Small workshops that use one collaborative robot for several jobs lose time whenever someone unbolts a tool, its air tubes and its plug. We sell robot accessories to them from a catalogue, including a robot-side master and a parking rack. We now need the half that stays on each tool: a passive quick-change tool holder that couples to the master and passes air and electrical lines in the same sliding stroke. An operator releases it with a thumb; the rack does so with a ramp that presses down. Air is vented and power is off during a change. Use is indoors, with workshop dust. Some customers pipe air through their own tool plate and want no side outlets.

The master is fixed. Distances are from the flange axis and heights from the coupling face. Its acetal wedge is 6 mm high, with 60° flanks and a 38° taper, 34.6 mm wide at its broad face abreast of the axis. A catch hole in its underside, 22.5 mm ahead, takes a 7.5 mm round, 6 mm deep. Two air holes lie 44 mm apart, 2 mm behind. Eight rear-facing pads stand 41 mm behind, in two rows 8.8 and 14.8 mm up, at 6 mm pitch. The rack's arms reach in to 27 mm from the axis, 10 to 22 mm below the coupling face.

| Need | Target or limit |
|---|---|
| Yearly volume | 300 |
| Payload | 50 kg, centred 100 mm beyond the tool face, any attitude |
| Tool flange | ISO 9409-1-50-4-M6, 63 mm |
| Length added to the tool | 70 mm at most |
| Width, depth | 120 mm, 115 mm at most |
| Mass | 550 g at most |
| Air | two lines, vacuum to 6 bar, 6 mm tube |
| Electrical | eight lines, 24 V, 1 A, M8 eight-pole plug |
| Thumb force | 30 N at most |
| Repeatability | 0.1 mm |
| Abuse | 150 N on the release, 100 N knock on the electrical part |

The designer's answer:

**What the wedge does to the lock**

The master is given, so I start with what its wedge does under load. 50 kg is 490 N. I take a level wrist with the weight acting along the slide, because the tool then tries to leave the way it came in. With 60 mm of added length, the load sits 157 mm from the middle of the wedge, so the moment is 490 × 0.157 = 77 N m. My flanks are 46.5 mm long along the slide at their upper edge, where they are shortest. Taken at their ends, the moment pulls on them with 77,000 / 46.5 = 1,650 N. The 60° flanks and the 19° half taper turn tan 60° × sin 19° = 0.56 of that into a push out of the slot, which is 930 N. With the weight itself, the lock sees about 1,400 N. Friction is left out, which is safe. The spread of contact along the flanks is also left out, which is not, so this is an estimate for a proof test. Weight across the slide tilts the tool about the rim and gives 77,000 / 31.5 × 0.56 = 1,370 N, so attitudes in between may be worse and have still to be worked out.

The catch hole calls for a round member that rises 6 mm into the wedge. An air piston could drive it, but air is vented at every change. A spring therefore pushes a pin up, and thumb or ramp pushes it down. I give it 7 mm of stroke, so it ends 1 mm below the slot's floor.

A 2:1 rocking lever would halve the thumb force, but its end would move 14 mm, and it needs a pivot in the body and a sliding joint at the pin. A plain wheel fixed on the pin needs neither, and its window is only 5 + 7 = 12 mm high. It is round, so the pin may turn freely and needs no key, and the wheel's faces are the end stops.

**Forty millimetres of holder**

The heights follow: 6 mm of slot, a 4 mm roof, the 12 mm window and 18 mm below it for the lower guide, the spring and the flange threads. I looked at a separate dovetail plate screwed to a base. A joint above the window would split the 4 mm roof between the two pieces, add two air joints and put screws in the path of the 77 N m. So the holder is one piece of 7075-T6, turned from bar and milled from the tool face, the top and four sides. It is anodised, since the acetal wedge rubs on it. A 29 mm core bored 16 mm deep takes out about 19 g and leaves a 2 mm skin under part of the window.

The pin is 7.45 mm across and 29 mm long, in 420 stainless, hardened and ground. It runs in two phosphor bronze bushes whose middles are 17.1 mm apart. The wedge presses 5 mm above the middle of the upper one, so bending there is 1,400 × 5 = 7,000 N mm, or 172 MPa in the solid section. The upper bush takes 1,400 × 22.1 / 17.1 = 1,800 N and the lower 410 N. On the master's acetal the pin bears with 1,400 / (7.45 × 5.2) = 36 MPa, over half the yield of about 65 MPa, and acetal creeps.

The weak place is the roof, not the pin. Only 3.5 mm of aluminium stands in front of the upper bush's seat, and 2.9 mm at the recess for its flange. I keep the press fit to 0.025 mm at most and add retaining compound. I estimate 190 MPa there under full load. 6061-T6 yields at about 240 MPa, and that margin of 1.3, with the robot's sudden stops not yet counted, would be too thin for 50 kg near people. The holder is therefore of 7075-T6, whose yield of about 480 MPa raises it to 2.5, still the thinnest I have worked out in the holder; the bar costs more.

There is no height for a spring under the pin: with the pin down, its foot is 1.5 mm above the spring's floor. The pin is therefore bored 15 mm deep from below, and the spring stands inside it. The spring is 5.2 mm across, of 0.7 mm wire with 16 coils, at about 1.44 N/mm. Fitted at 23.5 mm from 30.5 mm free, it gives 10 N locked and 20 N released. A thumb on the rim presses up to 15 mm off the axis, and the side loads add friction. At a coefficient of 0.1 in grease, the push comes to about 25 N.

**Air past the rack's arms**

Each air way is a 4 mm bore straight down from a seal in the coupling face to a G1/8 port in the tool face. Customers with their own air plate connect there. The master slides across the seals, so a plain O-ring could be dragged out. I use a hollow moulded NBR seal with a lip 0.6 mm proud, held by a bead on its stem.

For side outlets I first try ports in the holder's own side. A push-in elbow for 6 mm tube reaches 20.3 mm from its swivel axis, and the axis must sit at least 7.5 mm above the tool face to fit its spot face. Turned upward, it would reach 27.8 mm, and the rack's arms start at 18 mm. The side port would also cut into the one in the tool face. A separate 20 mm manifold under the holder puts the elbow 10 mm below that face, so the elbow clears the arms by 7.7 mm turned straight up and by 6.9 mm at its worst angle, though its tube must still be led round them. It also comes off for those who don't want it.

The flange pattern goes straight through the manifold. The tool's four M6 screws, 20 mm longer than on the bare holder, pass through plain holes into the holder's threads. The manifold is clamped and its own threads carry no payload. At that joint the moment is 490 × 0.12 = 59 N m. Tilting about the rim, that puts up to about 640 N on one screw. Two sunk M4 screws keep the manifold on when no tool is fitted.

**Eight contacts on a round body**

The pads face rearward, so the contacts must stand behind the holder and look forward. I buy spring contacts with 3 mm of stroke. They stand out 2.6 mm and a seated master presses them 2.1 mm, so no pad can bottom them. The block is ABS, for insulation, and at 300 a year I mill it instead of tooling a mould.

A one-piece block would be about 30 mm deep, hollowed in front and pocketed behind. I split it into a saddle that fits the 63 mm round, a flat housing with the contacts, and a cover. All three have a waist that clears the rack's arms.

Screws alone would rely on friction against ABS, which creeps. Four steel sleeves seated in the holder therefore locate the layers, and M3 screws pass through them. The sleeves end 0.4 mm short of the heads, so the heads clamp the plastic but cannot crush it. The screws get 0.2 N m and a locking coat, because the clamp force will fade.

The M8 connector comes with leads. They are soldered to the contacts on the bench, away from the ABS, and the finished loom is laid into the housing. No wire hangs on the cover.

**Putting it together**

The lower bush goes down first, through the open upper seat. The wheel enters by the window, the spring drops through its bore, and the pin is pressed through the wheel from above. The upper bush follows over the pin and traps it. Then come the air seals, the contact block, the manifold with its O-rings, and the elbows. For service the manifold comes off, and a drift through a 3 mm hole in the tool face drives out the pin and upper bush; the retaining compound may have to be softened with heat first, and the holder is then scrap, because such heat takes the strength out of 7075-T6 for good.

**Against the brief**

- Volume, 300 a year: met; only the air seal needs a mould.
- Payload, 50 kg: not shown yet. With the weight along the slide, the margin is 2.5 at the roof by the upper bush, the holder's weak spot. Other attitudes and fatigue there are to be worked out, and you must say what lasting load the wedge's catch hole may take; to be proof tested, sudden stops included.
- Flange: met on the bare holder; with the manifold the pattern is the same, but its holes are plain and the tool needs M6 screws 20 mm longer, which is open until you agree to it.
- Added length: met, 60 of 70 mm.
- Width and depth: met, 108.5 of 120 mm over the elbows and 101 of 115 mm from wheel to connector.
- Mass: met, 430 g, plus about 40 g for elbows and screws, of 550 g.
- Air: the elbows are rated from vacuum to 10 bar; the sliding seals are to be tested at both ends, as their squeeze depends on tenths of a millimetre.
- Electrical: met by rating, 2 A at the contacts and 1.5 A at the connector, for 1 A.
- Thumb force: to be tested. It is 25 N by calculation with nothing leaning on the pin, but the contacts and air seals of a coupled master push the wedge against it, the tool's weight must be held off it, and the lock has grease but no seal against dust.
- Repeatability: to be tested. Play of 0.05 mm in the bushes and as much in a 7.5 mm catch hole could use up the 0.1 mm, so these fits must be worked out first.
- 150 N on the release: met; 150 × 15 mm bends the hollow pin to 79 MPa, and 420 yields at about 345 MPa even unhardened.
- 100 N knock: met by calculation for a rearward push at the top, which puts about 100 N on each upper block screw and, with 330 N of preload, 21 MPa on the ABS under its head, about half its yield; a sideways one is to be tested.

Other weak spots remain. Nothing on the tool side reports that the pin is up, and a pin left down can drop the tool. A safe lift-off is therefore missed as yet: a proximity switch at the rack or the bench must let the robot lift the tool off its support only once it sees the wheel up against the roof. Its place there, its range on the wheel's stainless rim, which sits just 7 mm lower with the pin down, and its tie to the robot's controller have still to be worked out. For the rack, it is still to be checked that the ramp frees the wheel while the arms carry the tool. The parking grooves' sloping floor also rises 3.15 mm into the arms' height at its root; unless you confirm arms bevelled to suit, it must be milled flat. And the wheel stays on the pin by its press fit and compound alone when it snaps up against the roof, so that joint needs a cycling test.

The switch is not part of the model that follows. Please hold back the release until it is settled, because a pin left down could let a tool fall on someone.

design.py (build123d, millimetres) builds the pieces and their assembly, and ends with product, the parts list, where each made piece names the folder of its shop programs. Its other words: bodies: what moves as one, the first standing still; joins: how the copies of a body hold; joints: a tree, each at 0 in the pose drawn; holds_by: the pair that keeps a setting, or hand, or load; stops: copies that meet at the end of a range; springs: their two ends; cables: drawn only; order: each copy with the way it comes from, and how far; show: about six seconds of the product at work; stands: false if it is held, hung or bolted down; mounted: what a wall, door or bench holds; part_of: the larger machine; carries: the load of its use; yearly: how many are made in a year; spec: the ratings, loads, sizes and flows of such a product; tools: tool points with their payload; tolerances: datums, sizes and fits that matter, by piece. Part 1 of 2:

FILE: design.py
"""Tool-side half of a passive dovetail tool changer: holder, eight-pole contact block and air manifold."""
from math import copysign, cos, radians, sin, sqrt, tan

from build123d import *


ON_BASE = (Align.CENTER, Align.CENTER, Align.MIN)
EDGE = 0.3  # broken edges
LEAD_IN = 0.5  # mouth of the pilot recess, leading ends of spigot, pin and stud

# Flange to ISO 9409-1-50-4-M6
OUTER_D = 63
BOLT_CIRCLE, BOLT_ANGLE = 50, 45
BOLT_D, BOLT_DRILL = 6, 5
BOLT_DEPTH, BOLT_DRILL_DEPTH = 15, 17
PILOT_D, PILOT_DEPTH = 31.5, 6  # H7
DOWEL_D, DOWEL_DEPTH = 6, 6.5  # H7
DOWEL_L, DOWEL_PRESS = 12, 0.02  # m6, tight in the manifold and a locating fit in the holder
DOWEL_ANGLE = 90
DOWEL_DRILL, REAM_RUN_OUT = 5.8, 0.6

# Air ports to ISO 1179-1, G1/8
PORT_D, PORT_PITCH, PORT_DRILL = 9.728, 0.907, 8.8
PORT_DEPTH, PORT_DRILL_DEPTH = 10.3, 12  # 8 of full thread and the tap's lead

# Holder body; heights count from its tool face
HOLDER_H = 40
CORE_D, CORE_DEPTH = 29, 16  # lightening bore behind the recess
SLOT_DEPTH = 6
SLOT_FLOOR = HOLDER_H - SLOT_DEPTH
SLOT_HALF = 17.3  # at the flanks' foot, abreast of the axis
SLOT_TAPER = 19  # each flank to the slide's direction
FLANK_ANGLE = 60
LAND_FRONT = -20
TIP_Y, TIP_ANGLE = 26.5, 30  # blunted rear tips of the lands
WINDOW_W, WINDOW_H, WINDOW_R = 32, 12, 3.5
WINDOW_FLOOR = 18
WINDOW_ROOF = WINDOW_FLOOR + WINDOW_H
WINDOW_BACK = -7.2  # stops the wheel within 0.3 of the pin's axis as it is put in
GROOVE_ROOT_R = 27  # parking grooves, as high as the window
GROOVE_SLOPE = 35
GROOVE_END_R = 8
GROOVE_SWEEP = 42.5  # to each side
AIR_X, AIR_Y, AIR_D = 22, 2, 4
OUTLET_X = 23.5  # G1/8 ports in the tool face

# Air seal: hollow, in NBR of 60 Shore A, wetted with silicone grease. The master rides up the lip and presses it flat with
# about 12 N, so a push of 55 N latches it even when dry. Air pressure under the lip holds it shut; the rim seals vacuum.
SEAL_D, SEAL_MOUTH_D, SEAL_EDGE_R = 10.5, 3.6, 0.4
SEAL_PROUD, SEAL_RIM_PROUD = 0.6, 0.3  # lip and rim, above the lands
SEAL_POCKET_D, SEAL_POCKET_DEPTH = 12, 0.8  # the rim gives way into this gap
SEAL_GUIDE_D, SEAL_DEPTH = 10.6, 3  # backs the wall against pressure and drag
SEAL_LIP_T, SEAL_LIP_ROOT_T, SEAL_LIP_D = 0.5, 1, 6.8
SEAL_ROOM_D, SEAL_ROOM_FLOOR = 7.5, 1.4  # the hollow under the lip
SEAL_HEEL_D, SEAL_HEEL_H = 8.4, 1.1  # the wall leans in to its seat, and rolls instead of being crushed
SEAL_STEM_D, SEAL_STEM_BORE, SEAL_STEM_L = 7, 5, 4.5
SEAL_BEAD_D, SEAL_BEAD_H = 8, 1.5
SEAL_SEAT = HOLDER_H - SEAL_DEPTH

# Lock: pin and bushes run in silicone grease, stored in the wheel's recess and in the room under the lower bush
LOCK_Y = -22.5
PIN_D, PIN_PLAY, PIN_NOSE_R = 7.5, 0.05, 0.8
PIN_L, PIN_BORE_R = 29, 0.5
PIN_FOOT = HOLDER_H - PIN_L
PIN_SEAT_D = 8  # under the wheel
PIN_COLLAR_D, PIN_COLLAR_H = 9.5, 1
PIN_WAY_D, PIN_WAY_FLOOR = 8.5, 3.5  # room under the lower bush
WHEEL_PRESS = 0.05  # on the diameter; this seat alone holds the pin when the wheel snaps up against the roof
BUSH_PRESS = 0.025  # at most, to spare the roof in front of the upper bush
BUSH_FLANGE_D, BUSH_RECESS_D = 12, 12.2
BUSH_D, BUSH_FLANGE_T = 11, 0.8
BUSH_SINK = 0.1  # the bushes end short of the faces that wedge and wheel meet
BUSH_L = SLOT_FLOOR - WINDOW_ROOF - 2 * BUSH_SINK
BUSH_SHOULDER = SLOT_FLOOR - BUSH_SINK - BUSH_FLANGE_T
LOWER_BUSH_D = 10  # passes straight down through the upper seat
LOWER_BUSH_L, LOWER_BUSH_PRESS = 6, 0.03
LOWER_BUSH_FLOOR = WINDOW_FLOOR - BUSH_SINK - LOWER_BUSH_L
WHEEL_D, WHEEL_T = 30, 5
WHEEL_RECESS_D, WHEEL_RECESS_DEPTH = 10, 1.2  # takes the collar
WHEEL_Z = WINDOW_ROOF - WHEEL_T
PIN_SEAT_FROM, PIN_SEAT_TO = WHEEL_Z - PIN_FOOT, WINDOW_ROOF - WHEEL_RECESS_DEPTH - PIN_FOOT
LOCK_STROKE = WINDOW_H - WHEEL_T
SPRING_D, SPRING_WIRE, SPRING_COILS = 5.2, 0.7, 16  # 10 N locked, 20 N released
SPRING_FREE, SPRING_FITTED = 30.5, 23.5
SPRING_POCKET_D, SPRING_FLOOR = 5.5, 2.5
DRIFT_D = 3  # a drift passes through the spring and drives out the pin with the upper bush
PIN_BORE_DEPTH = SPRING_FLOOR + SPRING_FITTED - PIN_FOOT

# Manifold; heights count from its tool face
MANIFOLD_H = 20
SPIGOT_H, SPIGOT_PLAY = 4, 0.04  # f7
CLEAR_D = 6.6  # the tool's four M6 screws pass through into the holder's threads and carry the payload
SCREW_D, SCREW_PITCH, SCREW_DRILL = 4, 0.7, 3.3  # two sunk screws keep the manifold on when no tool is fitted
SCREW_CLEAR, HEAD_ROOM_D, SCREW_ANGLE = 4.5, 8, 112.5
SCREW_SEAT, FLANGE_SCREW_L = 15, 12
SCREW_HEAD_D, SCREW_KEY = 7, 3
SCREW_DEPTH, SCREW_DRILL_DEPTH = 9, 10.5  # in the holder
ORING_BORE, ORING_CORD = 10, 1.5
GLAND_OUTER_D, GLAND_W, GLAND_DEPTH = 13.2, 2, 1.15
PORT_Z = MANIFOLD_H / 2
PORT_FACE_X, PORT_FACE_D = 30.5, 15

# Push-in elbow; x counts from the port's face, y from the stud's axis
STUD_THREAD_L = 4.8
STUD_RING_D, STUD_RING_L, STUD_SEAM = 13, 1.5, 0.2
STUD_NECK_D, STUD_NECK_L = 12, 1
STUD_AF, STUD_HEX_L, STUD_CROWN_D = 13, 4.6, 14
STUD_L = STUD_RING_L + STUD_NECK_L + STUD_HEX_L
SWIVEL_D, SWIVEL_L, SWIVEL_PLAY = 7, 5, 0.03
ELBOW_X = 17.5
ELBOW_HUB_D, ELBOW_HUB_L, ELBOW_HUB_CONE = 10.5, 6, 1.3
ELBOW_KNEE_D = 8
ELBOW_D = 12.5
ELBOW_CONE_FROM, ELBOW_CONE_TO, ELBOW_L = 2.5, 5, 17
SLEEVE_D, SLEEVE_L = 12, 0.8
RELEASE_D, RELEASE_L, RELEASE_GAP = 12, 2, 0.5
RELEASE_NECK_D, RELEASE_BARB_D, RELEASE_BARB_L = 7.6, 8.6, 1
SLEEVE_SHANK_D, SLEEVE_SHANK_L = 10, 3
TUBE_D = 6

# Contact block; heights count from the holder's tool face, depths from the contact face rearward
BLOCK_Y = 41.5  # clear of the master's contact block, so that the wedge seats first
BLOCK_HALF, BLOCK_TOP_HALF = 22, 18
BLOCK_TOP, BLOCK_SHOULDER, BLOCK_CHIN = 61, 52.5, 35
WAIST_HALF, WAIST_R = 16.2, 2.5
WAIST_TOP = 31.5
WAIST_BOTTOM = 19.2
FOOT_HALF, FOOT_TOP, FOOT_R = 21.5, 16.8, 1.5
FOOT_BOTTOM = 11.8
SADDLE_TOP, SADDLE_R = 39.5, 2
SADDLE_T = 18.3  # over its blunted horns
HOUSING_T, COVER_T = 11.6, 1
BLOCK_BACK = BLOCK_Y + HOUSING_T + COVER_T
CAVITY_HALF, CAVITY_TOP, CAVITY_BOTTOM, CAVITY_R = 12.5, 58.5, 14, 3.2
CAVITY_HEEL_HALF, CAVITY_HEEL = 7, 28.5  # narrower between the lower screws
CONTACT_WALL, WELL_WALL, WELL_TOP = 7.5, 1.5, 45
WELL_HALF, WELL_BOTTOM, WELL_R = 3.5, 18.5, 1.5  # the wires' way under the connector
LID_SPIGOT_H, LID_PLAY = 1.7, 0.15
LID_SEAT = HOUSING_T - LID_SPIGOT_H
LID_SCREW_Z, LID_SCREW_D = 41.5, 5
LID_SCREW_L, LID_SCREW_PITCH, LID_SCREW_CLEAR = 8, 0.8, 5.5
INSERT_D, INSERT_L, INSERT_HOLE_DEPTH = 6, 6, 7
BOSS_HALF, BOSS_R = 5.5, 5

# Four steel sleeves stand in seats of the holder and place saddle, housing and cover to 0.1; the screws pass through them and clamp the ABS
FIX_D, FIX_PITCH, FIX_DRILL = 3, 0.5, 2.5
SPACER_D, SPACER_BORE, SPACER_CHAMFER = 4.5, 3.2, 0.15
SPACER_SEAT_D, SPACER_HOLE, SPACER_SPOT_D = 4.55, 4.6, 5.5  # in the holder, in the ABS, and the spot face round the seat
SPACER_NIP = 0.04  # the tightened heads squeeze the ABS by this much
SPACER_SHORT = 0.4  # the sleeves end under the heads by more than the stack scatters, and stop an overtightened screw
FIX_HEAD_Y = BLOCK_BACK - SPACER_NIP
FIX_UPPER_X, FIX_UPPER_Z, FIX_UPPER_L = 16.5, 36, 40
FIX_LOWER_X, FIX_LOWER_Z, FIX_LOWER_L = 12.5, 16.5, 35  # inboard here to miss the M6 threads
FIX_GRIP = 4.6  # of thread in the holder
SPACER_UPPER_L, SPACER_LOWER_L = (round(length - FIX_GRIP - SPACER_SHORT, 1) for length in (FIX_UPPER_L, FIX_LOWER_L))
FIX_THREAD_PAST, FIX_DRILL_PAST = 1, 2  # beyond the screw's tip
FIXINGS = [(side * x, z, length) for x, z, length in
           ((FIX_UPPER_X, FIX_UPPER_Z, FIX_UPPER_L), (FIX_LOWER_X, FIX_LOWER_Z, FIX_LOWER_L)) for side in (1, -1)]

# Spring contacts: soldered to the connector's leads on the bench, then pushed in cold from behind, up to their flanges; the cover shuts them in
CONTACT_PITCH, CONTACT_Z = 6, 51.8
CONTACTS = [((column - 1.5) * CONTACT_PITCH, CONTACT_Z + (0.5 - row) * CONTACT_PITCH) for row in range(2) for column in range(4)]
PLUNGER_D, PLUNGER_OUT, PLUNGER_CONE, PLUNGER_TIP_R = 2.8, 2.6, 2.4, 0.45
CONTACT_STROKE = 3  # more than the plungers stand out, so that no pad can bottom them
PAD_GAP = 0.5  # from the contact face to the pads of a seated master
PLUNGER_HOLE, PLUNGER_WALL, PLUNGER_BORE = 3, 1.5, 2
PISTON_D, PISTON_L = 3.1, 0.8
BARREL_D, BARREL_PLAY, BARREL_LIP, BARREL_MOUTH = 3.6, 0.06, 0.4, 2.2
BARREL_DRILL, BARREL_BARB_D, BARREL_BARB_L = 3.4, 3.7, 1
BARREL_FLANGE_D, BARREL_FLANGE_T = 4.3, 0.5
TAIL_D, TAIL_END = 1.2, LID_SEAT - 0.1

# M8 connector to IEC 61076-2-104, eight poles; its hexagon lies in a seat of the housing until the nut draws it to the cover
SOCKET_Z = 22
SOCKET_SEAT_HALF, SOCKET_SEAT_BOTTOM, SOCKET_SEAT_R, SOCKET_SEAT_DEPTH = 5.1, 16, 2.2, 1.6
SOCKET_D, SOCKET_FLAT, SOCKET_L = 8, 7.4, 12
SOCKET_HOLE_PLAY = 0.2
SOCKET_FLANGE_AF, SOCKET_FLANGE_T, SOCKET_BORE = 10, 1.5, 5.6
SOCKET_NUT_AF, SOCKET_NUT_T = 10, 2
SOCKET_FLOOR, POLE_CIRCLE, POLE_D, POLE_L = 6, 3.4, 0.6, 5
CUP_D, CUP_L = 1, 1.5
WIRE_D, WIRE_DEPTH = 0.8, 8.9  # 0.14 mm2
WIRE_BEND, WIRE_LAYER = 2.7, 1.1  # tightest bend, and the step between layers in the well


def polar(radius, angle):
    return radius * cos(radians(angle)), radius * sin(radians(angle))


def flank_x(y, z=SLOT_FLOOR):
    """Half the dovetail slot's width at y and height z."""
    return SLOT_HALF - y * tan(radians(SLOT_TAPER)) - (z - SLOT_FLOOR) / tan(radians(FLANK_ANGLE)) / cos(radians(SLOT_TAPER))


def groove_floor(r):
    """Height of the parking grooves' sloping floor at radius r."""
    return WINDOW_FLOOR + (OUTER_D / 2 - r) * tan(radians(GROOVE_SLOPE))


def spot_face_y(x):
    """Floor of the spot face for a sleeve at x, just under the holder's round."""
    return sqrt((OUTER_D / 2) ** 2 - (abs(x) + SPACER_SPOT_D / 2) ** 2) - 0.1


def both_sides(half):
    """A closed outline from its right half."""
    return [*half, *((-x, y) for x, y in reversed(half))]


def section(*points):
    """Half section (radius, height) of a round piece."""
    with BuildSketch(Plane.XZ) as half:
        Polygon(*points, align=None)
    return half.sketch


def rounded(corners):
    """A symmetric outline from the corners (x, y, radius) of its right half."""
    with BuildSketch() as outline:
        Polygon(*both_sides([(x, y) for x, y, _ in corners]), align=None)
        for x, y, radius in corners:
            if radius:
                fillet([v for v in outline.vertices() if abs(abs(v.X) - x) + abs(v.Y - y) < 1e-6], radius)
    return outline.sketch


BOLTS = [polar(BOLT_CIRCLE / 2, BOLT_ANGLE + 90 * k) for k in range(4)]
DOWEL = polar(BOLT_CIRCLE / 2, DOWEL_ANGLE)
SCREWS = [polar(BOLT_CIRCLE / 2, SCREW_ANGLE + 180 * k) for k in range(2)]
AIR_WAYS = [(side * AIR_X, AIR_Y) for side in (1, -1)]
OUTLETS = [(side * OUTLET_X, AIR_Y) for side in (1, -1)]
POLES = [*(polar(POLE_CIRCLE / 2, 90 + 360 / 7 * (k + 0.5)) for k in range(7)), (0, 0)]
BLOCK_BASE = [(FOOT_HALF, FOOT_BOTTOM, FOOT_R), (FOOT_HALF, FOOT_TOP, FOOT_R), (WAIST_HALF, WAIST_BOTTOM, WAIST_R),
              (WAIST_HALF, WAIST_TOP, WAIST_R), (BLOCK_HALF, BLOCK_CHIN, EDGE)]
SADDLE_OUTLINE = [*BLOCK_BASE, (BLOCK_HALF, SADDLE_TOP, SADDLE_R)]
BLOCK_OUTLINE = [*BLOCK_BASE, (BLOCK_HALF, BLOCK_SHOULDER, LEAD_IN), (BLOCK_TOP_HALF, BLOCK_TOP, LEAD_IN)]
CAVITY_OUTLINE = [(CAVITY_HEEL_HALF, CAVITY_BOTTOM, CAVITY_R), (CAVITY_HALF, CAVITY_HEEL, CAVITY_R), (CAVITY_HALF, CAVITY_TOP, CAVITY_R)]
TAIL_ROOM_OUTLINE = [(BOSS_HALF, LID_SCREW_Z + BOSS_HALF, BOSS_R), (BOSS_HALF, LID_SCREW_Z - BOSS_HALF, CAVITY_R),
                     (CAVITY_HALF, LID_SCREW_Z - BOSS_HALF, CAVITY_R), (CAVITY_HALF, CAVITY_TOP, CAVITY_R)]
WELL_OUTLINE = [(WELL_HALF, WELL_BOTTOM, CAVITY_R), (WELL_HALF, CAVITY_HEEL, WELL_R), (CAVITY_HALF, CAVITY_HEEL, CAVITY_R),
                (CAVITY_HALF, WELL_TOP, CAVITY_R), (BOSS_HALF, WELL_TOP, CAVITY_R), (BOSS_HALF, LID_SCREW_Z - BOSS_HALF, BOSS_R)]
SOCKET_SEAT_OUTLINE = [(SOCKET_SEAT_HALF, z, SOCKET_SEAT_R) for z in (SOCKET_SEAT_BOTTOM, CAVITY_HEEL + CAVITY_R)]


def make_holder_body():
    r = OUTER_D / 2
    with BuildPart() as groove:
        with BuildSketch(Plane.XY.offset(WINDOW_ROOF)):
            with BuildLine() as path:
                CenterArc((0, 0), GROOVE_ROOT_R + GROOVE_END_R, -GROOVE_SWEEP, 2 * GROOVE_SWEEP)
            SlotArc(path.edges()[0], 2 * GROOVE_END_R)
        extrude(amount=-WINDOW_H - 1)
        inner, outer = GROOVE_ROOT_R - 1, r + 2
        revolve(section((inner, groove_floor(inner)), (inner, groove_floor(outer)), (outer, groove_floor(outer))), Axis.Z, mode=Mode.SUBTRACT)

    with BuildPart() as body:
        revolve(section((0, CORE_DEPTH), (CORE_D / 2, CORE_DEPTH), (CORE_D / 2, PILOT_DEPTH), (PILOT_D / 2, PILOT_DEPTH),
                        (PILOT_D / 2, LEAD_IN), (PILOT_D / 2 + LEAD_IN, 0), (r - EDGE, 0), (r, EDGE),
                        (r, HOLDER_H - EDGE), (r - EDGE, HOLDER_H), (0, HOLDER_H)), Axis.Z)

        # Tapered dovetail for the master's wedge: 6 high, 60 degree flanks
        with BuildSketch(Plane.XY.offset(SLOT_FLOOR)):
            Polygon(*both_sides([(flank_x(y), y) for y in (-r - 7, r + 7)]), align=None)
        extrude(amount=SLOT_DEPTH, taper=90 - FLANK_ANGLE, mode=Mode.SUBTRACT)
        tip_x, flare = flank_x(TIP_Y, HOLDER_H), tan(radians(TIP_ANGLE))
        with BuildSketch(Plane.XY.offset(SLOT_FLOOR)):
            Polygon(*both_sides([(r, -r - 1), (r, LAND_FRONT)]), align=None)
            Polygon(*both_sides([(tip_x + (y - TIP_Y) * flare, y) for y in (TIP_Y - 1, r + 1)]), align=None)
        extrude(amount=SLOT_DEPTH, mode=Mode.SUBTRACT)

        # Window for the lock wheel, and the parking grooves
        with BuildSketch(Plane.XZ.offset(-WINDOW_BACK)):
            with Locations((0, WINDOW_FLOOR + WINDOW_H / 2)):
                RectangleRounded(WINDOW_W, WINDOW_H, WINDOW_R)
        extrude(amount=r, mode=Mode.SUBTRACT)
        with PolarLocations(0, 2):
            add(groove.part, mode=Mode.SUBTRACT)

        # Shouldered bush seats in line, room for the pin, spring pocket, drift hole
        with Locations((0, LOCK_Y, SLOT_FLOOR)):
            Hole(BUSH_RECESS_D / 2, SLOT_FLOOR - BUSH_SHOULDER)
            Hole(PIN_WAY_D / 2, SLOT_FLOOR - PIN_WAY_FLOOR)
            Hole(SPRING_POCKET_D / 2, SLOT_FLOOR - SPRING_FLOOR)
            Hole(DRIFT_D / 2, SLOT_FLOOR)
        with Locations((0, LOCK_Y, BUSH_SHOULDER)):
            CounterSinkHole(BUSH_D / 2, BUSH_D / 2 + EDGE, BUSH_L, 90)
        with Locations((0, LOCK_Y, WINDOW_FLOOR)):
            CounterSinkHole(LOWER_BUSH_D / 2, LOWER_BUSH_D / 2 + EDGE, WINDOW_FLOOR - LOWER_BUSH_FLOOR, 90)

        # Seal seats with their undercuts, and the air ways
        with Locations(Plane.XY.offset(HOLDER_H)), Locations(*AIR_WAYS):
            Hole(SEAL_POCKET_D / 2, SEAL_POCKET_DEPTH)
            Hole(AIR_D / 2, HOLDER_H)
        with Locations(Plane.XY.offset(HOLDER_H - SEAL_POCKET_DEPTH)), Locations(*AIR_WAYS):
            CounterSinkHole(SEAL_GUIDE_D / 2, SEAL_GUIDE_D / 2 + EDGE, SEAL_DEPTH - SEAL_POCKET_DEPTH, 90)
        with Locations(Plane.XY.offset(SEAL_SEAT)), Locations(*AIR_WAYS):
            CounterSinkHole(SEAL_STEM_D / 2, SEAL_STEM_D / 2 + EDGE, SEAL_STEM_L, 90)
        with Locations(Plane.XY.offset(SEAL_SEAT - SEAL_STEM_L)), Locations(*AIR_WAYS):
            Cylinder(SEAL_BEAD_D / 2, SEAL_BEAD_H, align=ON_BASE, mode=Mode.SUBTRACT)

        # Tool face: ISO 9409-1-50-4-M6, two G1/8 ports and the manifold's threads
        with Locations(*(Location((x, y, 0), (180, 0, 0)) for x, y in BOLTS)):
            CounterSinkHole(BOLT_D / 2, BOLT_D / 2 + EDGE, BOLT_DEPTH, 90)
            Hole(BOLT_DRILL / 2, BOLT_DRILL_DEPTH)
        with Locations(Location((*DOWEL, 0), (180, 0, 0))):
            CounterSinkHole(DOWEL_D / 2, DOWEL_D / 2 + EDGE, DOWEL_DEPTH, 90)
            Hole(DOWEL_DRILL / 2, DOWEL_DEPTH + REAM_RUN_OUT)
        with Locations(*OUTLETS):
            Hole(PORT_D / 2, PORT_DEPTH)
            Hole(PORT_DRILL / 2, PORT_DRILL_DEPTH)
        with Locations(*(Location((x, y, 0), (180, 0, 0)) for x, y in SCREWS)):
            CounterSinkHole(SCREW_D / 2, SCREW_D / 2 + EDGE, SCREW_DEPTH, 90)
            Hole(SCREW_DRILL / 2, SCREW_DRILL_DEPTH)

        # Spot-faced seats and threads for the contact block
        for x, z, length in FIXINGS:
            with Locations(Plane((x, FIX_HEAD_Y, z), z_dir=(0, 1, 0))):
                Hole(SPACER_SPOT_D / 2, FIX_HEAD_Y - spot_face_y(x))
                Hole(FIX_D / 2, length + FIX_THREAD_PAST)
                Hole(FIX_DRILL / 2, length + FIX_DRILL_PAST)
            with Locations(Plane((x, spot_face_y(x), z), z_dir=(0, 1, 0))):
                CounterSinkHole(SPACER_SEAT_D / 2, SPACER_SEAT_D / 2 + EDGE, spot_face_y(x) - FIX_HEAD_Y + length - FIX_GRIP, 90)
    return body.part


def make_manifold():
    r, spigot, top = OUTER_D / 2, (PILOT_D - SPIGOT_PLAY) / 2, MANIFOLD_H + SPIGOT_H
    with BuildPart() as ring:
        # ISO 9409-1 spigot above and recess below
        revolve(section((CORE_D / 2, PILOT_DEPTH), (PILOT_D / 2, PILOT_DEPTH), (PILOT_D / 2, LEAD_IN), (PILOT_D / 2 + LEAD_IN, 0),
                        (r - EDGE, 0), (r, EDGE), (r, MANIFOLD_H - EDGE), (r - EDGE, MANIFOLD_H), (spigot, MANIFOLD_H),
                        (spigot, top - LEAD_IN), (spigot - LEAD_IN, top), (CORE_D / 2, top)), Axis.Z)

        # Holder side: O-ring grooves, air ways, dowel
        with BuildSketch(Plane.XY.offset(MANIFOLD_H)):
            with Locations(*OUTLETS):
                Circle(GLAND_OUTER_D / 2)
                Circle(GLAND_OUTER_D / 2 - GLAND_W, mode=Mode.SUBTRACT)
        extrude(amount=-GLAND_DEPTH, mode=Mode.SUBTRACT)
        with Locations(Plane.XY.offset(MANIFOLD_H)):
            with Locations(*AIR_WAYS):
                Hole(AIR_D / 2, MANIFOLD_H - PORT_Z)
            with Locations(DOWEL):
                CounterSinkHole((DOWEL_D - DOWEL_PRESS) / 2, DOWEL_D / 2 + EDGE, DOWEL_L / 2, 90)
                Hole(DOWEL_DRILL / 2, DOWEL_L / 2 + REAM_RUN_OUT)

        # Tool side: the holder's ISO 9409-1-50-4-M6 pattern passes straight through; two sunk screws
        with Locations(*(Location((x, y, 0), (180, 0, 0)) for x, y in BOLTS)):
            CounterSinkHole(CLEAR_D / 2, CLEAR_D / 2 + EDGE, MANIFOLD_H, 90)
        with Locations(*(Location((x, y, 0), (180, 0, 0)) for x, y in SCREWS)):
            CounterBoreHole(SCREW_CLEAR / 2, HEAD_ROOM_D / 2, SCREW_SEAT, MANIFOLD_H)
        with Locations(Location((*DOWEL, 0), (180, 0, 0))):
            CounterSinkHole(DOWEL_D / 2, DOWEL_D / 2 + EDGE, DOWEL_DEPTH, 90)
            Hole(DOWEL_DRILL / 2, DOWEL_DEPTH + REAM_RUN_OUT)

        # Spot-faced G1/8 side ports
        with Locations(*(Plane((side * PORT_FACE_X, 0, PORT_Z), x_dir=(0, -1, 0), z_dir=(side, 0, 0)) for side in (1, -1))):
            Cylinder(PORT_FACE_D / 2, r - PORT_FACE_X + 1, align=ON_BASE, mode=Mode.SUBTRACT)
            Hole(PORT_D / 2, PORT_DEPTH)
            Hole(PORT_DRILL / 2, PORT_DRILL_DEPTH)
    return ring.part


def make_lock_pin():
    journal, seat, collar = (PIN_D - PIN_PLAY) / 2, (PIN_SEAT_D + WHEEL_PRESS) / 2, PIN_COLLAR_D / 2
    collar_to = PIN_SEAT_TO + PIN_COLLAR_H
    with BuildPart() as pin:
        revolve(section((0, PIN_BORE_DEPTH), (SPRING_POCKET_D / 2, PIN_BORE_DEPTH), (SPRING_POCKET_D / 2, 0), (journal - LEAD_IN, 0),
                        (journal, LEAD_IN), (journal, PIN_SEAT_FROM), (seat, PIN_SEAT_FROM + LEAD_IN), (seat, PIN_SEAT_TO), (collar, PIN_SEAT_TO),
                        (collar, collar_to), (journal, collar_to), (journal, PIN_L), (0, PIN_L)), Axis.Z)
        fillet(pin.edges().filter_by(GeomType.CIRCLE).sort_by(Axis.Z)[-1], PIN_NOSE_R)
        fillet(pin.edges().filter_by(GeomType.CIRCLE).filter_by_position(Axis.Z, PIN_BORE_DEPTH, PIN_BORE_DEPTH), PIN_BORE_R)
    return pin.part


def make_lock_wheel():
    with BuildPart() as wheel:
        with BuildSketch(Plane.XZ):
            with BuildLine():
                flat = (WHEEL_D - WHEEL_T) / 2
                Polyline((flat, WHEEL_T), (0, WHEEL_T), (0, 0), (flat, 0))
                ThreePointArc((flat, 0), (WHEEL_D / 2, WHEEL_T / 2), (flat, WHEEL_T))
            make_face()
        revolve(axis=Axis.Z)
        with Locations((0, 0, WHEEL_T)):
            Hole(WHEEL_RECESS_D / 2, WHEEL_RECESS_DEPTH)
        with Locations((0, 0, WHEEL_T - WHEEL_RECESS_DEPTH)):
            CounterSinkHole(PIN_SEAT_D / 2, PIN_SEAT_D / 2 + EDGE, WHEEL_T, 90)
    return wheel.part


def make_guide_bush():
    bore, seat, flange, neck = PIN_D / 2, (BUSH_D + BUSH_PRESS) / 2, BUSH_FLANGE_D / 2, BUSH_L - BUSH_FLANGE_T
    with BuildPart() as bush:
        revolve(section((bore, EDGE), (bore + EDGE, 0), (seat - EDGE, 0), (seat, EDGE), (seat, neck), (flange, neck), (flange, BUSH_L - EDGE),
                        (flange - EDGE, BUSH_L), (bore + EDGE, BUSH_L), (bore, BUSH_L - EDGE)), Axis.Z)
    return bush.part


def make_lower_bush():
    with BuildPart() as bush:
        Cylinder((LOWER_BUSH_D + LOWER_BUSH_PRESS) / 2, LOWER_BUSH_L, align=ON_BASE)
        Hole(PIN_D / 2)
        chamfer(bush.edges().filter_by(GeomType.CIRCLE), EDGE)
    return bush.part


def make_lock_spring():
    with BuildPart() as spring:
        Cylinder(SPRING_D / 2, SPRING_FITTED, align=ON_BASE)
        Hole(SPRING_D / 2 - SPRING_WIRE)
        fillet(spring.edges().filter_by(GeomType.CIRCLE), EDGE)
    return spring.part


def make_air_seal():
    bore, stem, bead, mouth, room, r = (size / 2 for size in (SEAL_STEM_BORE, SEAL_STEM_D, SEAL_BEAD_D, SEAL_MOUTH_D, SEAL_ROOM_D, SEAL_D))
    bead_top, rim, lip = SEAL_BEAD_H - SEAL_STEM_L, SEAL_DEPTH + SEAL_RIM_PROUD, SEAL_DEPTH + SEAL_PROUD
    with BuildPart() as seal:
        with BuildSketch(Plane.XZ) as half:
            Polygon((bore, -SEAL_STEM_L), (stem, -SEAL_STEM_L), (bead, bead_top - EDGE), (bead, bead_top), (stem, bead_top), (stem, 0),
                    (SEAL_HEEL_D / 2, 0), (r, SEAL_HEEL_H), (r, rim), (SEAL_LIP_D / 2, rim), (mouth, lip), (mouth, lip - SEAL_LIP_T),
                    (room, rim - SEAL_LIP_ROOT_T), (room, SEAL_ROOM_FLOOR), (bore, SEAL_ROOM_FLOOR - room + bore), align=None)
            fillet([v for v in half.vertices() if v.Y > SEAL_HEEL_H + 0.1 and v.X > room - 0.1], SEAL_EDGE_R)
        revolve(axis=Axis.Z)
    return seal.part


def make_saddle():
    with BuildPart() as saddle:
        extrude(rounded(SADDLE_OUTLINE), amount=-SADDLE_T)
        with Locations((0, HOLDER_H / 2, -BLOCK_Y)):
            Cylinder(OUTER_D / 2, 2 * HOLDER_H, rotation=(90, 0, 0), mode=Mode.SUBTRACT)
        with Locations(*((x, z) for x, z, _ in FIXINGS)):
            Hole(SPACER_HOLE / 2)
    return saddle.part


def make_contact_housing():
    with BuildPart() as housing:
        extrude(rounded(BLOCK_OUTLINE), amount=HOUSING_T)

        # Recess for the cover, room for the contacts' tails, well for the wires, seat for the connector
        for outline, floor in ((CAVITY_OUTLINE, LID_SEAT), (TAIL_ROOM_OUTLINE, CONTACT_WALL), (WELL_OUTLINE, WELL_WALL),
                               (SOCKET_SEAT_OUTLINE, LID_SEAT - SOCKET_SEAT_DEPTH)):
            extrude(Pos(0, 0, floor) * rounded(outline), amount=HOUSING_T, mode=Mode.SUBTRACT)

        # Contacts' seats, the insert's hole, the sleeves' holes
        with Locations(Plane.XY.offset(CONTACT_WALL)), Locations(*CONTACTS):
            CounterSinkHole(BARREL_D / 2, (BARREL_D + EDGE) / 2, CONTACT_WALL - PLUNGER_WALL - REAM_RUN_OUT, 90)
            Hole(BARREL_DRILL / 2, CONTACT_WALL - PLUNGER_WALL)
            Hole(PLUNGER_HOLE / 2, CONTACT_WALL)
        with Locations((0, LID_SCREW_Z, LID_SEAT)):
            Hole(INSERT_D / 2, INSERT_HOLE_DEPTH)
        with Locations(*(Location((x, z, 0), (180, 0, 0)) for x, z, _ in FIXINGS)):
            CounterSinkHole(SPACER_HOLE / 2, SPACER_HOLE / 2 + EDGE, HOUSING_T, 90)
    return housing.part


def socket_outline(play=0.0):
    """The connector's barrel with the flat that keeps it from turning."""
    with BuildSketch() as outline:
        Circle((SOCKET_D + play) / 2)
        with Locations((0, SOCKET_D / 2 - SOCKET_FLAT - play / 2)):
            Rectangle(SOCKET_D, SOCKET_D, align=(Align.CENTER, Align.MAX), mode=Mode.SUBTRACT)
    return outline.sketch


def make_cover():
    with BuildPart() as cover:
        extrude(rounded(BLOCK_OUTLINE), amount=COVER_T)
        with BuildSketch():
            add(rounded(CAVITY_OUTLINE))
            offset(amount=-LID_PLAY)
        extrude(amount=-LID_SPIGOT_H)
        extrude(Pos(0, SOCKET_Z) * socket_outline(SOCKET_HOLE_PLAY), amount=HOUSING_T, both=True, mode=Mode.SUBTRACT)
        with Locations((0, LID_SCREW_Z)):
            Hole(LID_SCREW_CLEAR / 2)
        with Locations(*((x, z) for x, z, _ in FIXINGS)):
            Hole(SPACER_HOLE / 2)
    return cover.part


# Bought parts

PISTON_END = BARREL_MOUTH + BARREL_LIP + PISTON_L
BARREL_FLOOR = PISTON_END + CONTACT_STROKE


def make_contact_barrel():
    bore, mouth, r, flange = (PISTON_D + BARREL_PLAY) / 2, (PLUNGER_D + BARREL_PLAY) / 2, BARREL_D / 2, BARREL_FLANGE_D / 2
    lip, back = BARREL_MOUTH + BARREL_LIP, CONTACT_WALL + BARREL_FLANGE_T
    with BuildPart() as barrel:
        revolve(section((0, BARREL_FLOOR), (bore, BARREL_FLOOR), (bore, lip), (mouth, lip), (mouth, BARREL_MOUTH), (BARREL_DRILL / 2, BARREL_MOUTH),
                        (r, lip), (r, BARREL_FLOOR - BARREL_BARB_L), (BARREL_BARB_D / 2, BARREL_FLOOR), (r, BARREL_FLOOR), (r, CONTACT_WALL),
                        (flange, CONTACT_WALL), (flange, back), (TAIL_D / 2, back), (TAIL_D / 2, TAIL_END), (0, TAIL_END)), Axis.Z)
    return barrel.part


def make_contact_plunger():
    """Hollow for its spring."""
    with BuildPart() as plunger:
        revolve(section((0, -PLUNGER_OUT), (PLUNGER_TIP_R, -PLUNGER_OUT), (PLUNGER_D / 2, PLUNGER_CONE - PLUNGER_OUT),
                        (PLUNGER_D / 2, PISTON_END - PISTON_L), (PISTON_D / 2, PISTON_END - PISTON_L), (PISTON_D / 2, PISTON_END),
                        (PLUNGER_BORE / 2, PISTON_END), (PLUNGER_BORE / 2, 0), (0, 0)), Axis.Z)
        fillet(plunger.edges().filter_by(GeomType.CIRCLE).sort_by(Axis.Z)[0], PLUNGER_TIP_R)
    return plunger.part


def make_connector_shell():
    with BuildPart() as shell:
        extrude(socket_outline(), amount=SOCKET_L)
        with BuildSketch():
            RegularPolygon(SOCKET_FLANGE_AF / 2, 6, major_radius=False, rotation=30)
        extrude(amount=-SOCKET_FLANGE_T)
        Hole(SOCKET_BORE / 2)
    return shell.part


def make_connector_insert():
    with BuildPart() as insert:
        with BuildSketch(Plane.XY.offset(-SOCKET_FLANGE_T)):
            Circle(SOCKET_BORE / 2)
            with Locations(*POLES):
                Circle(POLE_D / 2, mode=Mode.SUBTRACT)
        extrude(amount=SOCKET_FLANGE_T + SOCKET_FLOOR)
        with Locations((0, SOCKET_BORE / 2 - POLE_D, SOCKET_FLOOR)):  # key
            Box(POLE_D, POLE_D, POLE_L, align=ON_BASE)
    return insert.part


def make_connector_pin():
    with BuildPart() as pin:
        with Locations((0, 0, -SOCKET_FLANGE_T)):
            Cylinder(POLE_D / 2, SOCKET_FLANGE_T + SOCKET_FLOOR + POLE_L, align=ON_BASE)
        with Locations((0, 0, -SOCKET_FLANGE_T - CUP_L)):
            Cylinder(CUP_D / 2, CUP_L, align=ON_BASE)
    return pin.part


def make_connector_nut():
    with BuildPart() as nut:
        with BuildSketch():
            RegularPolygon(SOCKET_NUT_AF / 2, 6, major_radius=False, rotation=30)
            Circle(SOCKET_D / 2, mode=Mode.SUBTRACT)
        extrude(amount=SOCKET_NUT_T)
    return nut.part


def make_insert():
    with BuildPart() as insert:
        with Locations((0, 0, -INSERT_L)):
            Cylinder(INSERT_D / 2, INSERT_L, align=ON_BASE)
        Hole(LID_SCREW_D / 2)
    return insert.part


def make_spacer(length):
    with BuildPart() as spacer:
        with Locations((0, 0, -length)):
            Cylinder(SPACER_D / 2, length, align=ON_BASE)
        chamfer(spacer.edges().filter_by(GeomType.CIRCLE), SPACER_CHAMFER)
        Hole(SPACER_BORE / 2)
    return spacer.part


def make_elbow_stud():
    hex_from, corner = STUD_L - STUD_HEX_L, STUD_AF / 2 / cos(radians(30))
    ring, seam = STUD_RING_D / 2, STUD_RING_L / 2
    with BuildPart() as stud:
        with BuildSketch(Plane.XY.offset(hex_from)):
            RegularPolygon(corner, 6, rotation=30)
        extrude(amount=STUD_HEX_L)
        revolve(section((0, hex_from), (STUD_CROWN_D / 2, hex_from), (corner + 0.1, hex_from + EDGE), (corner + 0.1, STUD_L - EDGE),
                        (STUD_CROWN_D / 2, STUD_L), (0, STUD_L)), Axis.Z, mode=Mode.INTERSECT)
        revolve(section((0, -STUD_THREAD_L), (PORT_D / 2 - LEAD_IN, -STUD_THREAD_L), (PORT_D / 2, LEAD_IN - STUD_THREAD_L), (PORT_D / 2, 0),
                        (ring, 0), (ring, seam - STUD_SEAM), (ring - STUD_SEAM, seam), (ring, seam + STUD_SEAM), (ring, STUD_RING_L),
                        (STUD_NECK_D / 2, STUD_RING_L), (STUD_NECK_D / 2, hex_from),
                        (SWIVEL_D / 2, hex_from), (SWIVEL_D / 2, STUD_L + SWIVEL_L - 1), (SWIVEL_D / 2 + LEAD_IN, STUD_L + SWIVEL_L - 1),
                        (SWIVEL_D / 2 + LEAD_IN, STUD_L + SWIVEL_L), (0, STUD_L + SWIVEL_L)), Axis.Z)
        Hole(AIR_D / 2 + EDGE)
    return stud.part


def make_elbow_body():
    """Along z from the port's face to the knee, then along y to the tube's mouth."""
    play, knee, hub_end = SWIVEL_PLAY, ELBOW_KNEE_D / 2, STUD_L + EDGE + ELBOW_HUB_L
    swivel, swivel_end = SWIVEL_D / 2 + play, STUD_L + SWIVEL_L
    branch = Plane((0, 0, ELBOW_X), x_dir=(1, 0, 0), z_dir=(0, 1, 0))
    with BuildPart() as elbow:
        revolve(section((0, STUD_L + EDGE), (ELBOW_HUB_D / 2, STUD_L + EDGE), (ELBOW_HUB_D / 2, hub_end), (knee, hub_end + ELBOW_HUB_CONE),
                        (knee, ELBOW_X), (0, ELBOW_X)), Axis.Z)
        with BuildSketch(Plane.XY.offset(ELBOW_X)):
            Circle(knee)
            split(bisect_by=Plane.XZ, keep=Keep.TOP)
        revolve(axis=Axis((0, 0, ELBOW_X), (1, 0, 0)), revolution_arc=-90)
        revolve(branch.location * section((0, 0), (knee, 0), (knee, ELBOW_CONE_FROM), (ELBOW_D / 2, ELBOW_CONE_TO), (ELBOW_D / 2, ELBOW_L - 2),
                                          (SLEEVE_D / 2 + 0.1, ELBOW_L), (0, ELBOW_L)), Axis(branch.origin, branch.z_dir))
        revolve(section((0, 0), (swivel, 0), (swivel, swivel_end - 1 - play), (swivel + LEAD_IN, swivel_end - 1 - play),
                        (swivel + LEAD_IN, swivel_end + play), (AIR_D / 2 + EDGE, swivel_end + play), (AIR_D / 2 + EDGE, ELBOW_X + 2), (0, ELBOW_X + 2)),
                Axis.Z, mode=Mode.SUBTRACT)
        with Locations(branch.offset(ELBOW_L)):
            Hole(AIR_D / 2 + 0.2, ELBOW_L)
            Hole(TUBE_D / 2, ELBOW_L - ELBOW_CONE_TO)
            Hole(RELEASE_BARB_D / 2, SLEEVE_SHANK_L + RELEASE_BARB_L + RELEASE_GAP)
            Hole(SLEEVE_SHANK_D / 2, SLEEVE_SHANK_L)
    return elbow.part


def make_elbow_sleeve():
    with BuildPart() as sleeve:
        Cylinder(SLEEVE_D / 2, SLEEVE_L, align=ON_BASE)
        with Locations((0, 0, -SLEEVE_SHANK_L)):
            Cylinder(SLEEVE_SHANK_D / 2, SLEEVE_SHANK_L, align=ON_BASE)
        Hole(RELEASE_NECK_D / 2)
    return sleeve.part


def make_release_ring():
    neck = RELEASE_GAP + SLEEVE_L + SLEEVE_SHANK_L
    with BuildPart() as ring:
        revolve(section((TUBE_D / 2, -neck - RELEASE_BARB_L), (RELEASE_NECK_D / 2, -neck - RELEASE_BARB_L), (RELEASE_BARB_D / 2, -neck),
                        (RELEASE_NECK_D / 2, -neck), (RELEASE_NECK_D / 2, 0), (RELEASE_D / 2, 0),
                        (RELEASE_D / 2, RELEASE_L - EDGE), (RELEASE_D / 2 - EDGE, RELEASE_L), (TUBE_D / 2 + LEAD_IN, RELEASE_L),
                        (TUBE_D / 2, RELEASE_L - LEAD_IN)), Axis.Z)
    return ring.part


def make_socket_screw(d, length, head_d, key):
    """Socket cap screw to ISO 4762."""
    with BuildPart() as screw:
        revolve(section((0, -length), (0.4 * d, -length), (d / 2, 0.1 * d - length), (d / 2, 0), (head_d / 2, 0),
                        (head_d / 2, 0.9 * d), (0.45 * head_d, d), (0, d)), Axis.Z)
        with BuildSketch(Plane.XY.offset(d)):
            RegularPolygon(key / 2, 6, major_radius=False)
        extrude(amount=-0.55 * d, mode=Mode.SUBTRACT)
    return screw.part


def make_button_screw(length, d=FIX_D, flange_d=6.9, flange_t=0.7, head_d=5.2, head_h=1.65, key=2):
    """Flanged button head screw to ISO 7380-2."""
    with BuildPart() as screw:
        with BuildSketch(Plane.XZ):
            with BuildLine():
                Polyline((0.2 * head_d + EDGE, head_h), (0, head_h), (0, -length), (0.4 * d, -length), (d / 2, 0.1 * d - length),
                         (d / 2, 0), (flange_d / 2, 0), (flange_d / 2, flange_t), (head_d / 2, flange_t))
                RadiusArc((head_d / 2, flange_t), (0.2 * head_d + EDGE, head_h), -d)
            make_face()
        revolve(axis=Axis.Z)
        with BuildSketch(Plane.XY.offset(head_h)):
            RegularPolygon(key / 2, 6, major_radius=False)
        extrude(amount=-key / 2, mode=Mode.SUBTRACT)
    return screw.part


def make_dowel():
    """Dowel pin to ISO 2338."""
    with BuildPart() as dowel:
        Cylinder(DOWEL_D / 2, DOWEL_L, align=ON_BASE)
        chamfer(dowel.edges().filter_by(GeomType.CIRCLE), DOWEL_D / 10)
    return dowel.part


def make_o_ring():
    with BuildPart() as ring:
        Torus((ORING_BORE + ORING_CORD) / 2, ORING_CORD / 2)
    return ring.part


def on_holder(x=0.0, y=0.0, z=0.0):
    return Location((x, y, MANIFOLD_H + z))


def on_block(x=0.0, z=0.0, depth=0.0):
    """At x and height z, depth behind the contact face, looking rearward."""
    return Plane((x, BLOCK_Y + depth, MANIFOLD_H + z), x_dir=(-1, 0, 0), z_dir=(0, 1, 0)).location


def on_port(side):
    return Plane((side * PORT_FACE_X, 0, PORT_Z), x_dir=(0, 0, -side), z_dir=(side, 0, 0)).location


def on_tube(side, y):
    return Plane((side * (PORT_FACE_X + ELBOW_X), y, PORT_Z), x_dir=(-1, 0, 0), z_dir=(0, 1, 0)).location

SIDES = (1, -1)
RELEASE_Y = ELBOW_L + SLEEVE_L + RELEASE_GAP

if __name__ == "__main__":
    seal, o_ring = make_air_seal(), make_o_ring()
    barrel, plunger, pole = make_contact_barrel(), make_contact_plunger(), make_connector_pin()
    stud, elbow, sleeve, release = make_elbow_stud(), make_elbow_body(), make_elbow_sleeve(), make_release_ring()
    flange_screw = make_socket_screw(SCREW_D, FLANGE_SCREW_L, SCREW_HEAD_D, SCREW_KEY)
    upper_screw, lower_screw = make_button_screw(FIX_UPPER_L), make_button_screw(FIX_LOWER_L)
    upper_sleeve, lower_sleeve = make_spacer(SPACER_UPPER_L), make_spacer(SPACER_LOWER_L)
    cover_screw = make_button_screw(LID_SCREW_L, LID_SCREW_D, flange_d=11.8, flange_t=1.1, head_d=8.8, head_h=2.75, key=3)
    assembly = Compound(children=[
        on_holder() * make_holder_body(),  # Holder body-1
        on_holder(0, LOCK_Y, WINDOW_ROOF + BUSH_SINK) * make_guide_bush(),  # Guide bush-1
        on_holder(0, LOCK_Y, LOWER_BUSH_FLOOR) * make_lower_bush(),  # Lower bush-1
        on_holder(0, LOCK_Y, SPRING_FLOOR) * make_lock_spring(),  # Lock spring-1
        on_holder(0, LOCK_Y, PIN_FOOT) * make_lock_pin(),  # Lock pin-1
        on_holder(0, LOCK_Y, WHEEL_Z) * make_lock_wheel(),  # Lock wheel-1
        *[on_holder(x, y, SEAL_SEAT) * seal for x, y in AIR_WAYS],  # Air seal
        on_block() * make_saddle(),  # Saddle-1
        on_block() * make_contact_housing(),  # Contact housing-1
        on_block(depth=HOUSING_T) * make_cover(),  # Cover-1
        *[on_block(x, z) * barrel for x, z in CONTACTS],  # Contact barrel
        *[on_block(x, z) * plunger for x, z in CONTACTS],  # Contact plunger
        on_block(0, SOCKET_Z, LID_SEAT) * make_connector_shell(),  # Connector shell-1
        on_block(0, SOCKET_Z, LID_SEAT) * make_connector_insert(),  # Connector insert-1
        *[on_block(x, SOCKET_Z + z, LID_SEAT) * pole for x, z in POLES],  # Connector pin
        on_block(0, SOCKET_Z, HOUSING_T + COVER_T) * make_connector_nut(),  # Connector nut-1
        on_block(0, LID_SCREW_Z, LID_SEAT) * make_insert(),  # Cover insert-1
        on_block(0, LID_SCREW_Z, HOUSING_T + COVER_T) * cover_screw,  # Cover screw-1
        *[on_block(x, z, FIX_HEAD_Y - SPACER_SHORT - BLOCK_Y) * upper_sleeve for x, z, _ in FIXINGS[:2]],  # Upper sleeve
        *[on_block(x, z, FIX_HEAD_Y - SPACER_SHORT - BLOCK_Y) * lower_sleeve for x, z, _ in FIXINGS[2:]],  # Lower sleeve
        *[on_block(x, z, FIX_HEAD_Y - BLOCK_Y) * upper_screw for x, z, _ in FIXINGS[:2]],  # Upper block screw
        *[on_block(x, z, FIX_HEAD_Y - BLOCK_Y) * lower_screw for x, z, _ in FIXINGS[2:]],  # Lower block screw
        Location() * make_manifold(),  # Manifold-1
        on_holder(*DOWEL, -DOWEL_L / 2) * make_dowel(),  # Dowel-1
        *[on_holder(x, y, -GLAND_DEPTH / 2) * o_ring for x, y in OUTLETS],  # O-ring
        *[Location((x, y, SCREW_SEAT), (180, 0, 0)) * flange_screw for x, y in SCREWS],  # Flange screw
        *[on_port(side) * stud for side in SIDES],  # Elbow stud
        *[on_port(side) * elbow for side in SIDES],  # Elbow body
        *[on_tube(side, ELBOW_L) * sleeve for side in SIDES],  # Elbow sleeve
        *[on_tube(side, RELEASE_Y) * release for side in SIDES],  # Release ring
    ])

ELBOW = "push-in swivel elbow G1/8 for 6 mm tube, with sealing ring, vacuum to 10 bar"
CONTACT = "spring contact 3.6 mm, flanged and barbed, 3 mm stroke, 0.8 N, 24 V 2 A, solder tail"
CONNECTOR = "M8 panel connector, 8 poles, male, 30 V 1.5 A, with potted leads"
EIGHT = range(1, len(CONTACTS) + 1)
PIN_TOP = MANIFOLD_H + HOLDER_H
UP, DOWN, REAR, FRONT = [0, 0, 1], [0, 0, -1], [0, 1, 0], [0, -1, 0]
ELBOWS = {"right": (1, 1), "left": (2, -1)}  # copy, side

# Wire by wire: contact, lane beside the boss, pole, layer in the well, colour to DIN 47100
WIRING = [(1, 7.3, 0, 0, "white"), (0, 10.8, 1, 1, "brown"), (4, 9, 2, 2, "green"), (5, 6.3, 3, 2, "yellow"),
          (7, 9, 4, 2, "grey"), (3, 10.8, 5, 1, "pink"), (2, 7.3, 6, 0, "blue"), (6, 6.3, 7, 1, "red")]


def wire(contact, lane, pole, layer, colour):
    """From a contact's tail past the boss, down the well, and rearward into the connector."""
    (x, z), (pole_x, pole_z) = CONTACTS[contact], POLES[pole]
    side, step, bend = copysign(1, x), lane - abs(x), WIRE_BEND + layer * WIRE_LAYER
    cup_depth, cup_z = LID_SEAT - SOCKET_FLANGE_T - CUP_L, SOCKET_Z + pole_z
    if step > WIRE_BEND:
        points = [(x + side * TAIL_D / 2, WIRE_DEPTH, z, [side, 0, 0]), (side * lane, WIRE_DEPTH, z - step + TAIL_D / 2, DOWN)]
    else:
        points = [(x, WIRE_DEPTH, z - TAIL_D / 2, [side * step / 3, 0, -1]), (side * lane, WIRE_DEPTH, z - CONTACT_PITCH + 1, DOWN)]
    points += [(side * lane, WIRE_DEPTH, LID_SCREW_Z, DOWN), (pole_x, cup_depth - bend, SOCKET_Z + POLE_CIRCLE / 2 + WIRE_BEND, DOWN),
               (pole_x, cup_depth, cup_z, REAR)]
    return {"d": WIRE_D, "finish": f"{colour} plastic",
            "through": [["holder", [across, BLOCK_Y + deep, MANIFOLD_H + high], way] for across, deep, high, way in points]}


product = {
    "name": "Dovetail tool changer: tool holder with contact block and air manifold",
    "yearly": 300,
    "pieces": {
        "Holder body": {"folder": "holder_body", "material": "aluminium 7075-T6", "finish": "black anodised"},
        "Manifold": {"folder": "manifold", "material": "aluminium 6061-T6", "finish": "black anodised"},
        "Guide bush": {"folder": "guide_bush", "material": "phosphor bronze", "finish": "nickel"},
        "Lower bush": {"folder": "lower_bush", "material": "phosphor bronze", "finish": "nickel"},
        "Lock spring": {"folder": "lock_spring", "material": "stainless steel 304", "finish": "stainless steel"},
        "Lock pin": {"folder": "lock_pin", "material": "stainless steel 420", "finish": "stainless steel"},
        "Lock wheel": {"folder": "lock_wheel", "material": "stainless steel 303", "finish": "polished stainless steel"},
        "Air seal": {"folder": "air_seal", "material": "rubber NBR", "finish": "black rubber"},  # 60 Shore A
        "Saddle": {"folder": "saddle", "material": "ABS", "finish": "black plastic"},
        "Contact housing": {"folder": "contact_housing", "material": "ABS", "finish": "black plastic"},
        "Cover": {"folder": "cover", "material": "ABS", "finish": "black plastic"},
        "Contact barrel": {"bought": CONTACT, "material": "brass", "finish": "brass", "grams": 0.3},
        "Contact plunger": {"bought": CONTACT, "material": "brass", "finish": "copper", "grams": 0.15},
        "Connector shell": {"bought": CONNECTOR, "material": "brass", "finish": "nickel", "grams": 3,
                            "threads": [{"male": True, "d": SOCKET_D, "pitch": 1, "from": [0, 0, 0], "to": [0, 0, SOCKET_L]}]},
        "Connector insert": {"bought": CONNECTOR, "material": "PA6", "finish": "black plastic", "grams": 0.2},
        "Connector pin": {"bought": CONNECTOR, "material": "brass", "finish": "gold", "grams": 0.04},
        "Connector nut": {"bought": "panel nut M8x1, 10 across flats", "material": "brass", "finish": "nickel", "grams": 0.6,
                          "threads": [{"male": False, "d": SOCKET_D, "pitch": 1, "from": [0, 0, 0], "to": [0, 0, SOCKET_NUT_T]}]},
        "Cover insert": {"bought": f"INSERT M{LID_SCREW_D}x{INSERT_L}"},
        "Cover screw": {"bought": f"flanged button head screw M{LID_SCREW_D}x{LID_SCREW_L} to ISO 7380-2", "material": "steel",
                        "finish": "blackened steel", "grams": 2.4,  # 0.5 N m: 500 N, 6 MPa on the ABS under the flange
                        "threads": [{"male": True, "d": LID_SCREW_D, "pitch": LID_SCREW_PITCH, "from": [0, 0, 0], "to": [0, 0, -LID_SCREW_L]}]},
        **{f"{name} sleeve": {"bought": f"spacer sleeve {SPACER_D} h9 x {SPACER_BORE} x {length:g}", "material": "stainless steel",
                              "finish": "stainless steel", "grams": grams}
           for name, length, grams in (("Upper", SPACER_UPPER_L, 2.2), ("Lower", SPACER_LOWER_L, 1.9))},
        # Tightened to 0.2 N m; the dry locking coat on the tip passes through the sleeve and sets in the holder's thread
        **{f"{name} block screw": {"bought": f"flanged button head screw M3x{length} to ISO 7380-2, with dry locking coat to DIN 267-27",
                                   "material": "steel", "finish": "blackened steel", "grams": grams,
                                   "threads": [{"male": True, "d": FIX_D, "pitch": FIX_PITCH, "from": [0, 0, 0], "to": [0, 0, -length]}]}
           for name, length, grams in (("Upper", FIX_UPPER_L, 2.1), ("Lower", FIX_LOWER_L, 1.9))},
        "Dowel": {"bought": f"ISO2338 {DOWEL_D}x{DOWEL_L}"},
        "O-ring": {"bought": f"ORING {ORING_BORE}x{ORING_CORD}", "material": "rubber NBR"},
        "Flange screw": {"bought": f"ISO4762 M{SCREW_D}x{FLANGE_SCREW_L}"},  # 2.5 N m
        "Elbow stud": {"bought": ELBOW, "material": "brass", "finish": "nickel", "grams": 9.3,
                       "threads": [{"male": True, "d": PORT_D, "pitch": PORT_PITCH, "from": [0, 0, 0], "to": [0, 0, -STUD_THREAD_L]}]},
        "Elbow body": {"bought": ELBOW, "material": "PBT", "finish": "black plastic", "grams": 2.3},
        "Elbow sleeve": {"bought": ELBOW, "material": "stainless steel", "finish": "stainless steel", "grams": 1.1},
        "Release ring": {"bought": ELBOW, "material": "acetal (POM)", "finish": "#0a8fb5 plastic", "grams": 0.3},
    },
    "bodies": {
        "holder": ["Holder body-1"],
        "lock": ["Lock pin-1", "Lock wheel-1"],
        **{f"plunger {n}": [f"Contact plunger-{n}"] for n in EIGHT},
        **{f"{name} elbow": [f"Elbow body-{n}", f"Elbow sleeve-{n}", f"Release ring-{n}"] for name, (n, _) in ELBOWS.items()},
    },
    "joins": [
        # Both bushes and the wheel are degreased and pressed with high-strength retaining compound; the grease follows once it has cured
        ["Guide bush-1", "Holder body-1", "press"], ["Lower bush-1", "Holder body-1", "press"],
        ["Lock wheel-1", "Lock pin-1", "press"], ["Dowel-1", "Manifold-1", "press"],
        ["Air seal-1", "Holder body-1", "snap"], ["Air seal-2", "Holder body-1", "snap"],
        ["Cover insert-1", "Contact housing-1", "press"],  # set with heat, before the contacts go in
        *[[f"Contact barrel-{n}", "Contact housing-1", "press"] for n in EIGHT],
        # The connector comes whole, its pins moulded into the insert
        ["Connector insert-1", "Connector shell-1", "press"], *[[f"Connector pin-{n}", "Connector insert-1", "press"] for n in EIGHT],
        *[[f"Elbow sleeve-{n}", f"Elbow body-{n}", "press"] for n, _ in ELBOWS.values()],
    ],
    "tolerances": {
        "Holder body": {"features": [{"at": [BUSH_D / 2, LOCK_Y, WINDOW_ROOF + BUSH_L / 2], "size": "H6"}]},
        "Guide bush": {"features": [{"at": [(BUSH_D + BUSH_PRESS) / 2, 0, BUSH_L / 2], "size": "h6"}]},
        "Lower bush": {"features": [{"at": [(LOWER_BUSH_D + LOWER_BUSH_PRESS) / 2, 0, LOWER_BUSH_L / 2], "size": "h6"}]},
    },
    "joints": [
        {"name": "lock", "type": "turn-slide", "on": "holder", "moves": "lock", "at": [0, LOCK_Y, PIN_TOP], "axis": DOWN, "range": [0, LOCK_STROKE]},
        *[{"name": f"contact {n}", "type": "slide", "on": "holder", "moves": f"plunger {n}", "at": [x, BLOCK_Y, MANIFOLD_H + z],
           "axis": REAR, "range": [0, CONTACT_STROKE]} for n, (x, z) in zip(EIGHT, CONTACTS)],
        # What keeps an elbow's aim is the friction of its seal between stud and body
        *[{"name": f"{name} swivel", "type": "hinge", "on": "holder", "moves": f"{name} elbow", "at": [side * (PORT_FACE_X + STUD_L), 0, PORT_Z],
           "axis": [1, 0, 0], "holds_by": [f"Elbow stud-{n}", f"Elbow body-{n}"]} for name, (n, side) in ELBOWS.items()],
    ],
    "stops": [
        *[{"joint": "lock.slide", "at": at, "between": ["Lock wheel-1", "Holder body-1"]} for at in (0, LOCK_STROKE)],
        *[{"joint": f"contact {n}", "at": at, "between": [f"Contact plunger-{n}", f"Contact barrel-{n}"]} for n in EIGHT for at in (0, CONTACT_STROKE)],
    ],
    "springs": [{"copy": "Lock spring-1", "from": ["holder", [0, LOCK_Y, MANIFOLD_H + SPRING_FLOOR]],
                 "to": ["lock", [0, LOCK_Y, MANIFOLD_H + SPRING_FLOOR + SPRING_FITTED]]}],
    # The only rail is the robot's wrist socket, 24 V and 1 A, which arrives on the master's eight pads.
    # Each spring contact passes it by one wire to one pole of the M8 connector; the holder has no load, driver, sensor or stop button.
    "cables": [wire(*row) for row in WIRING],
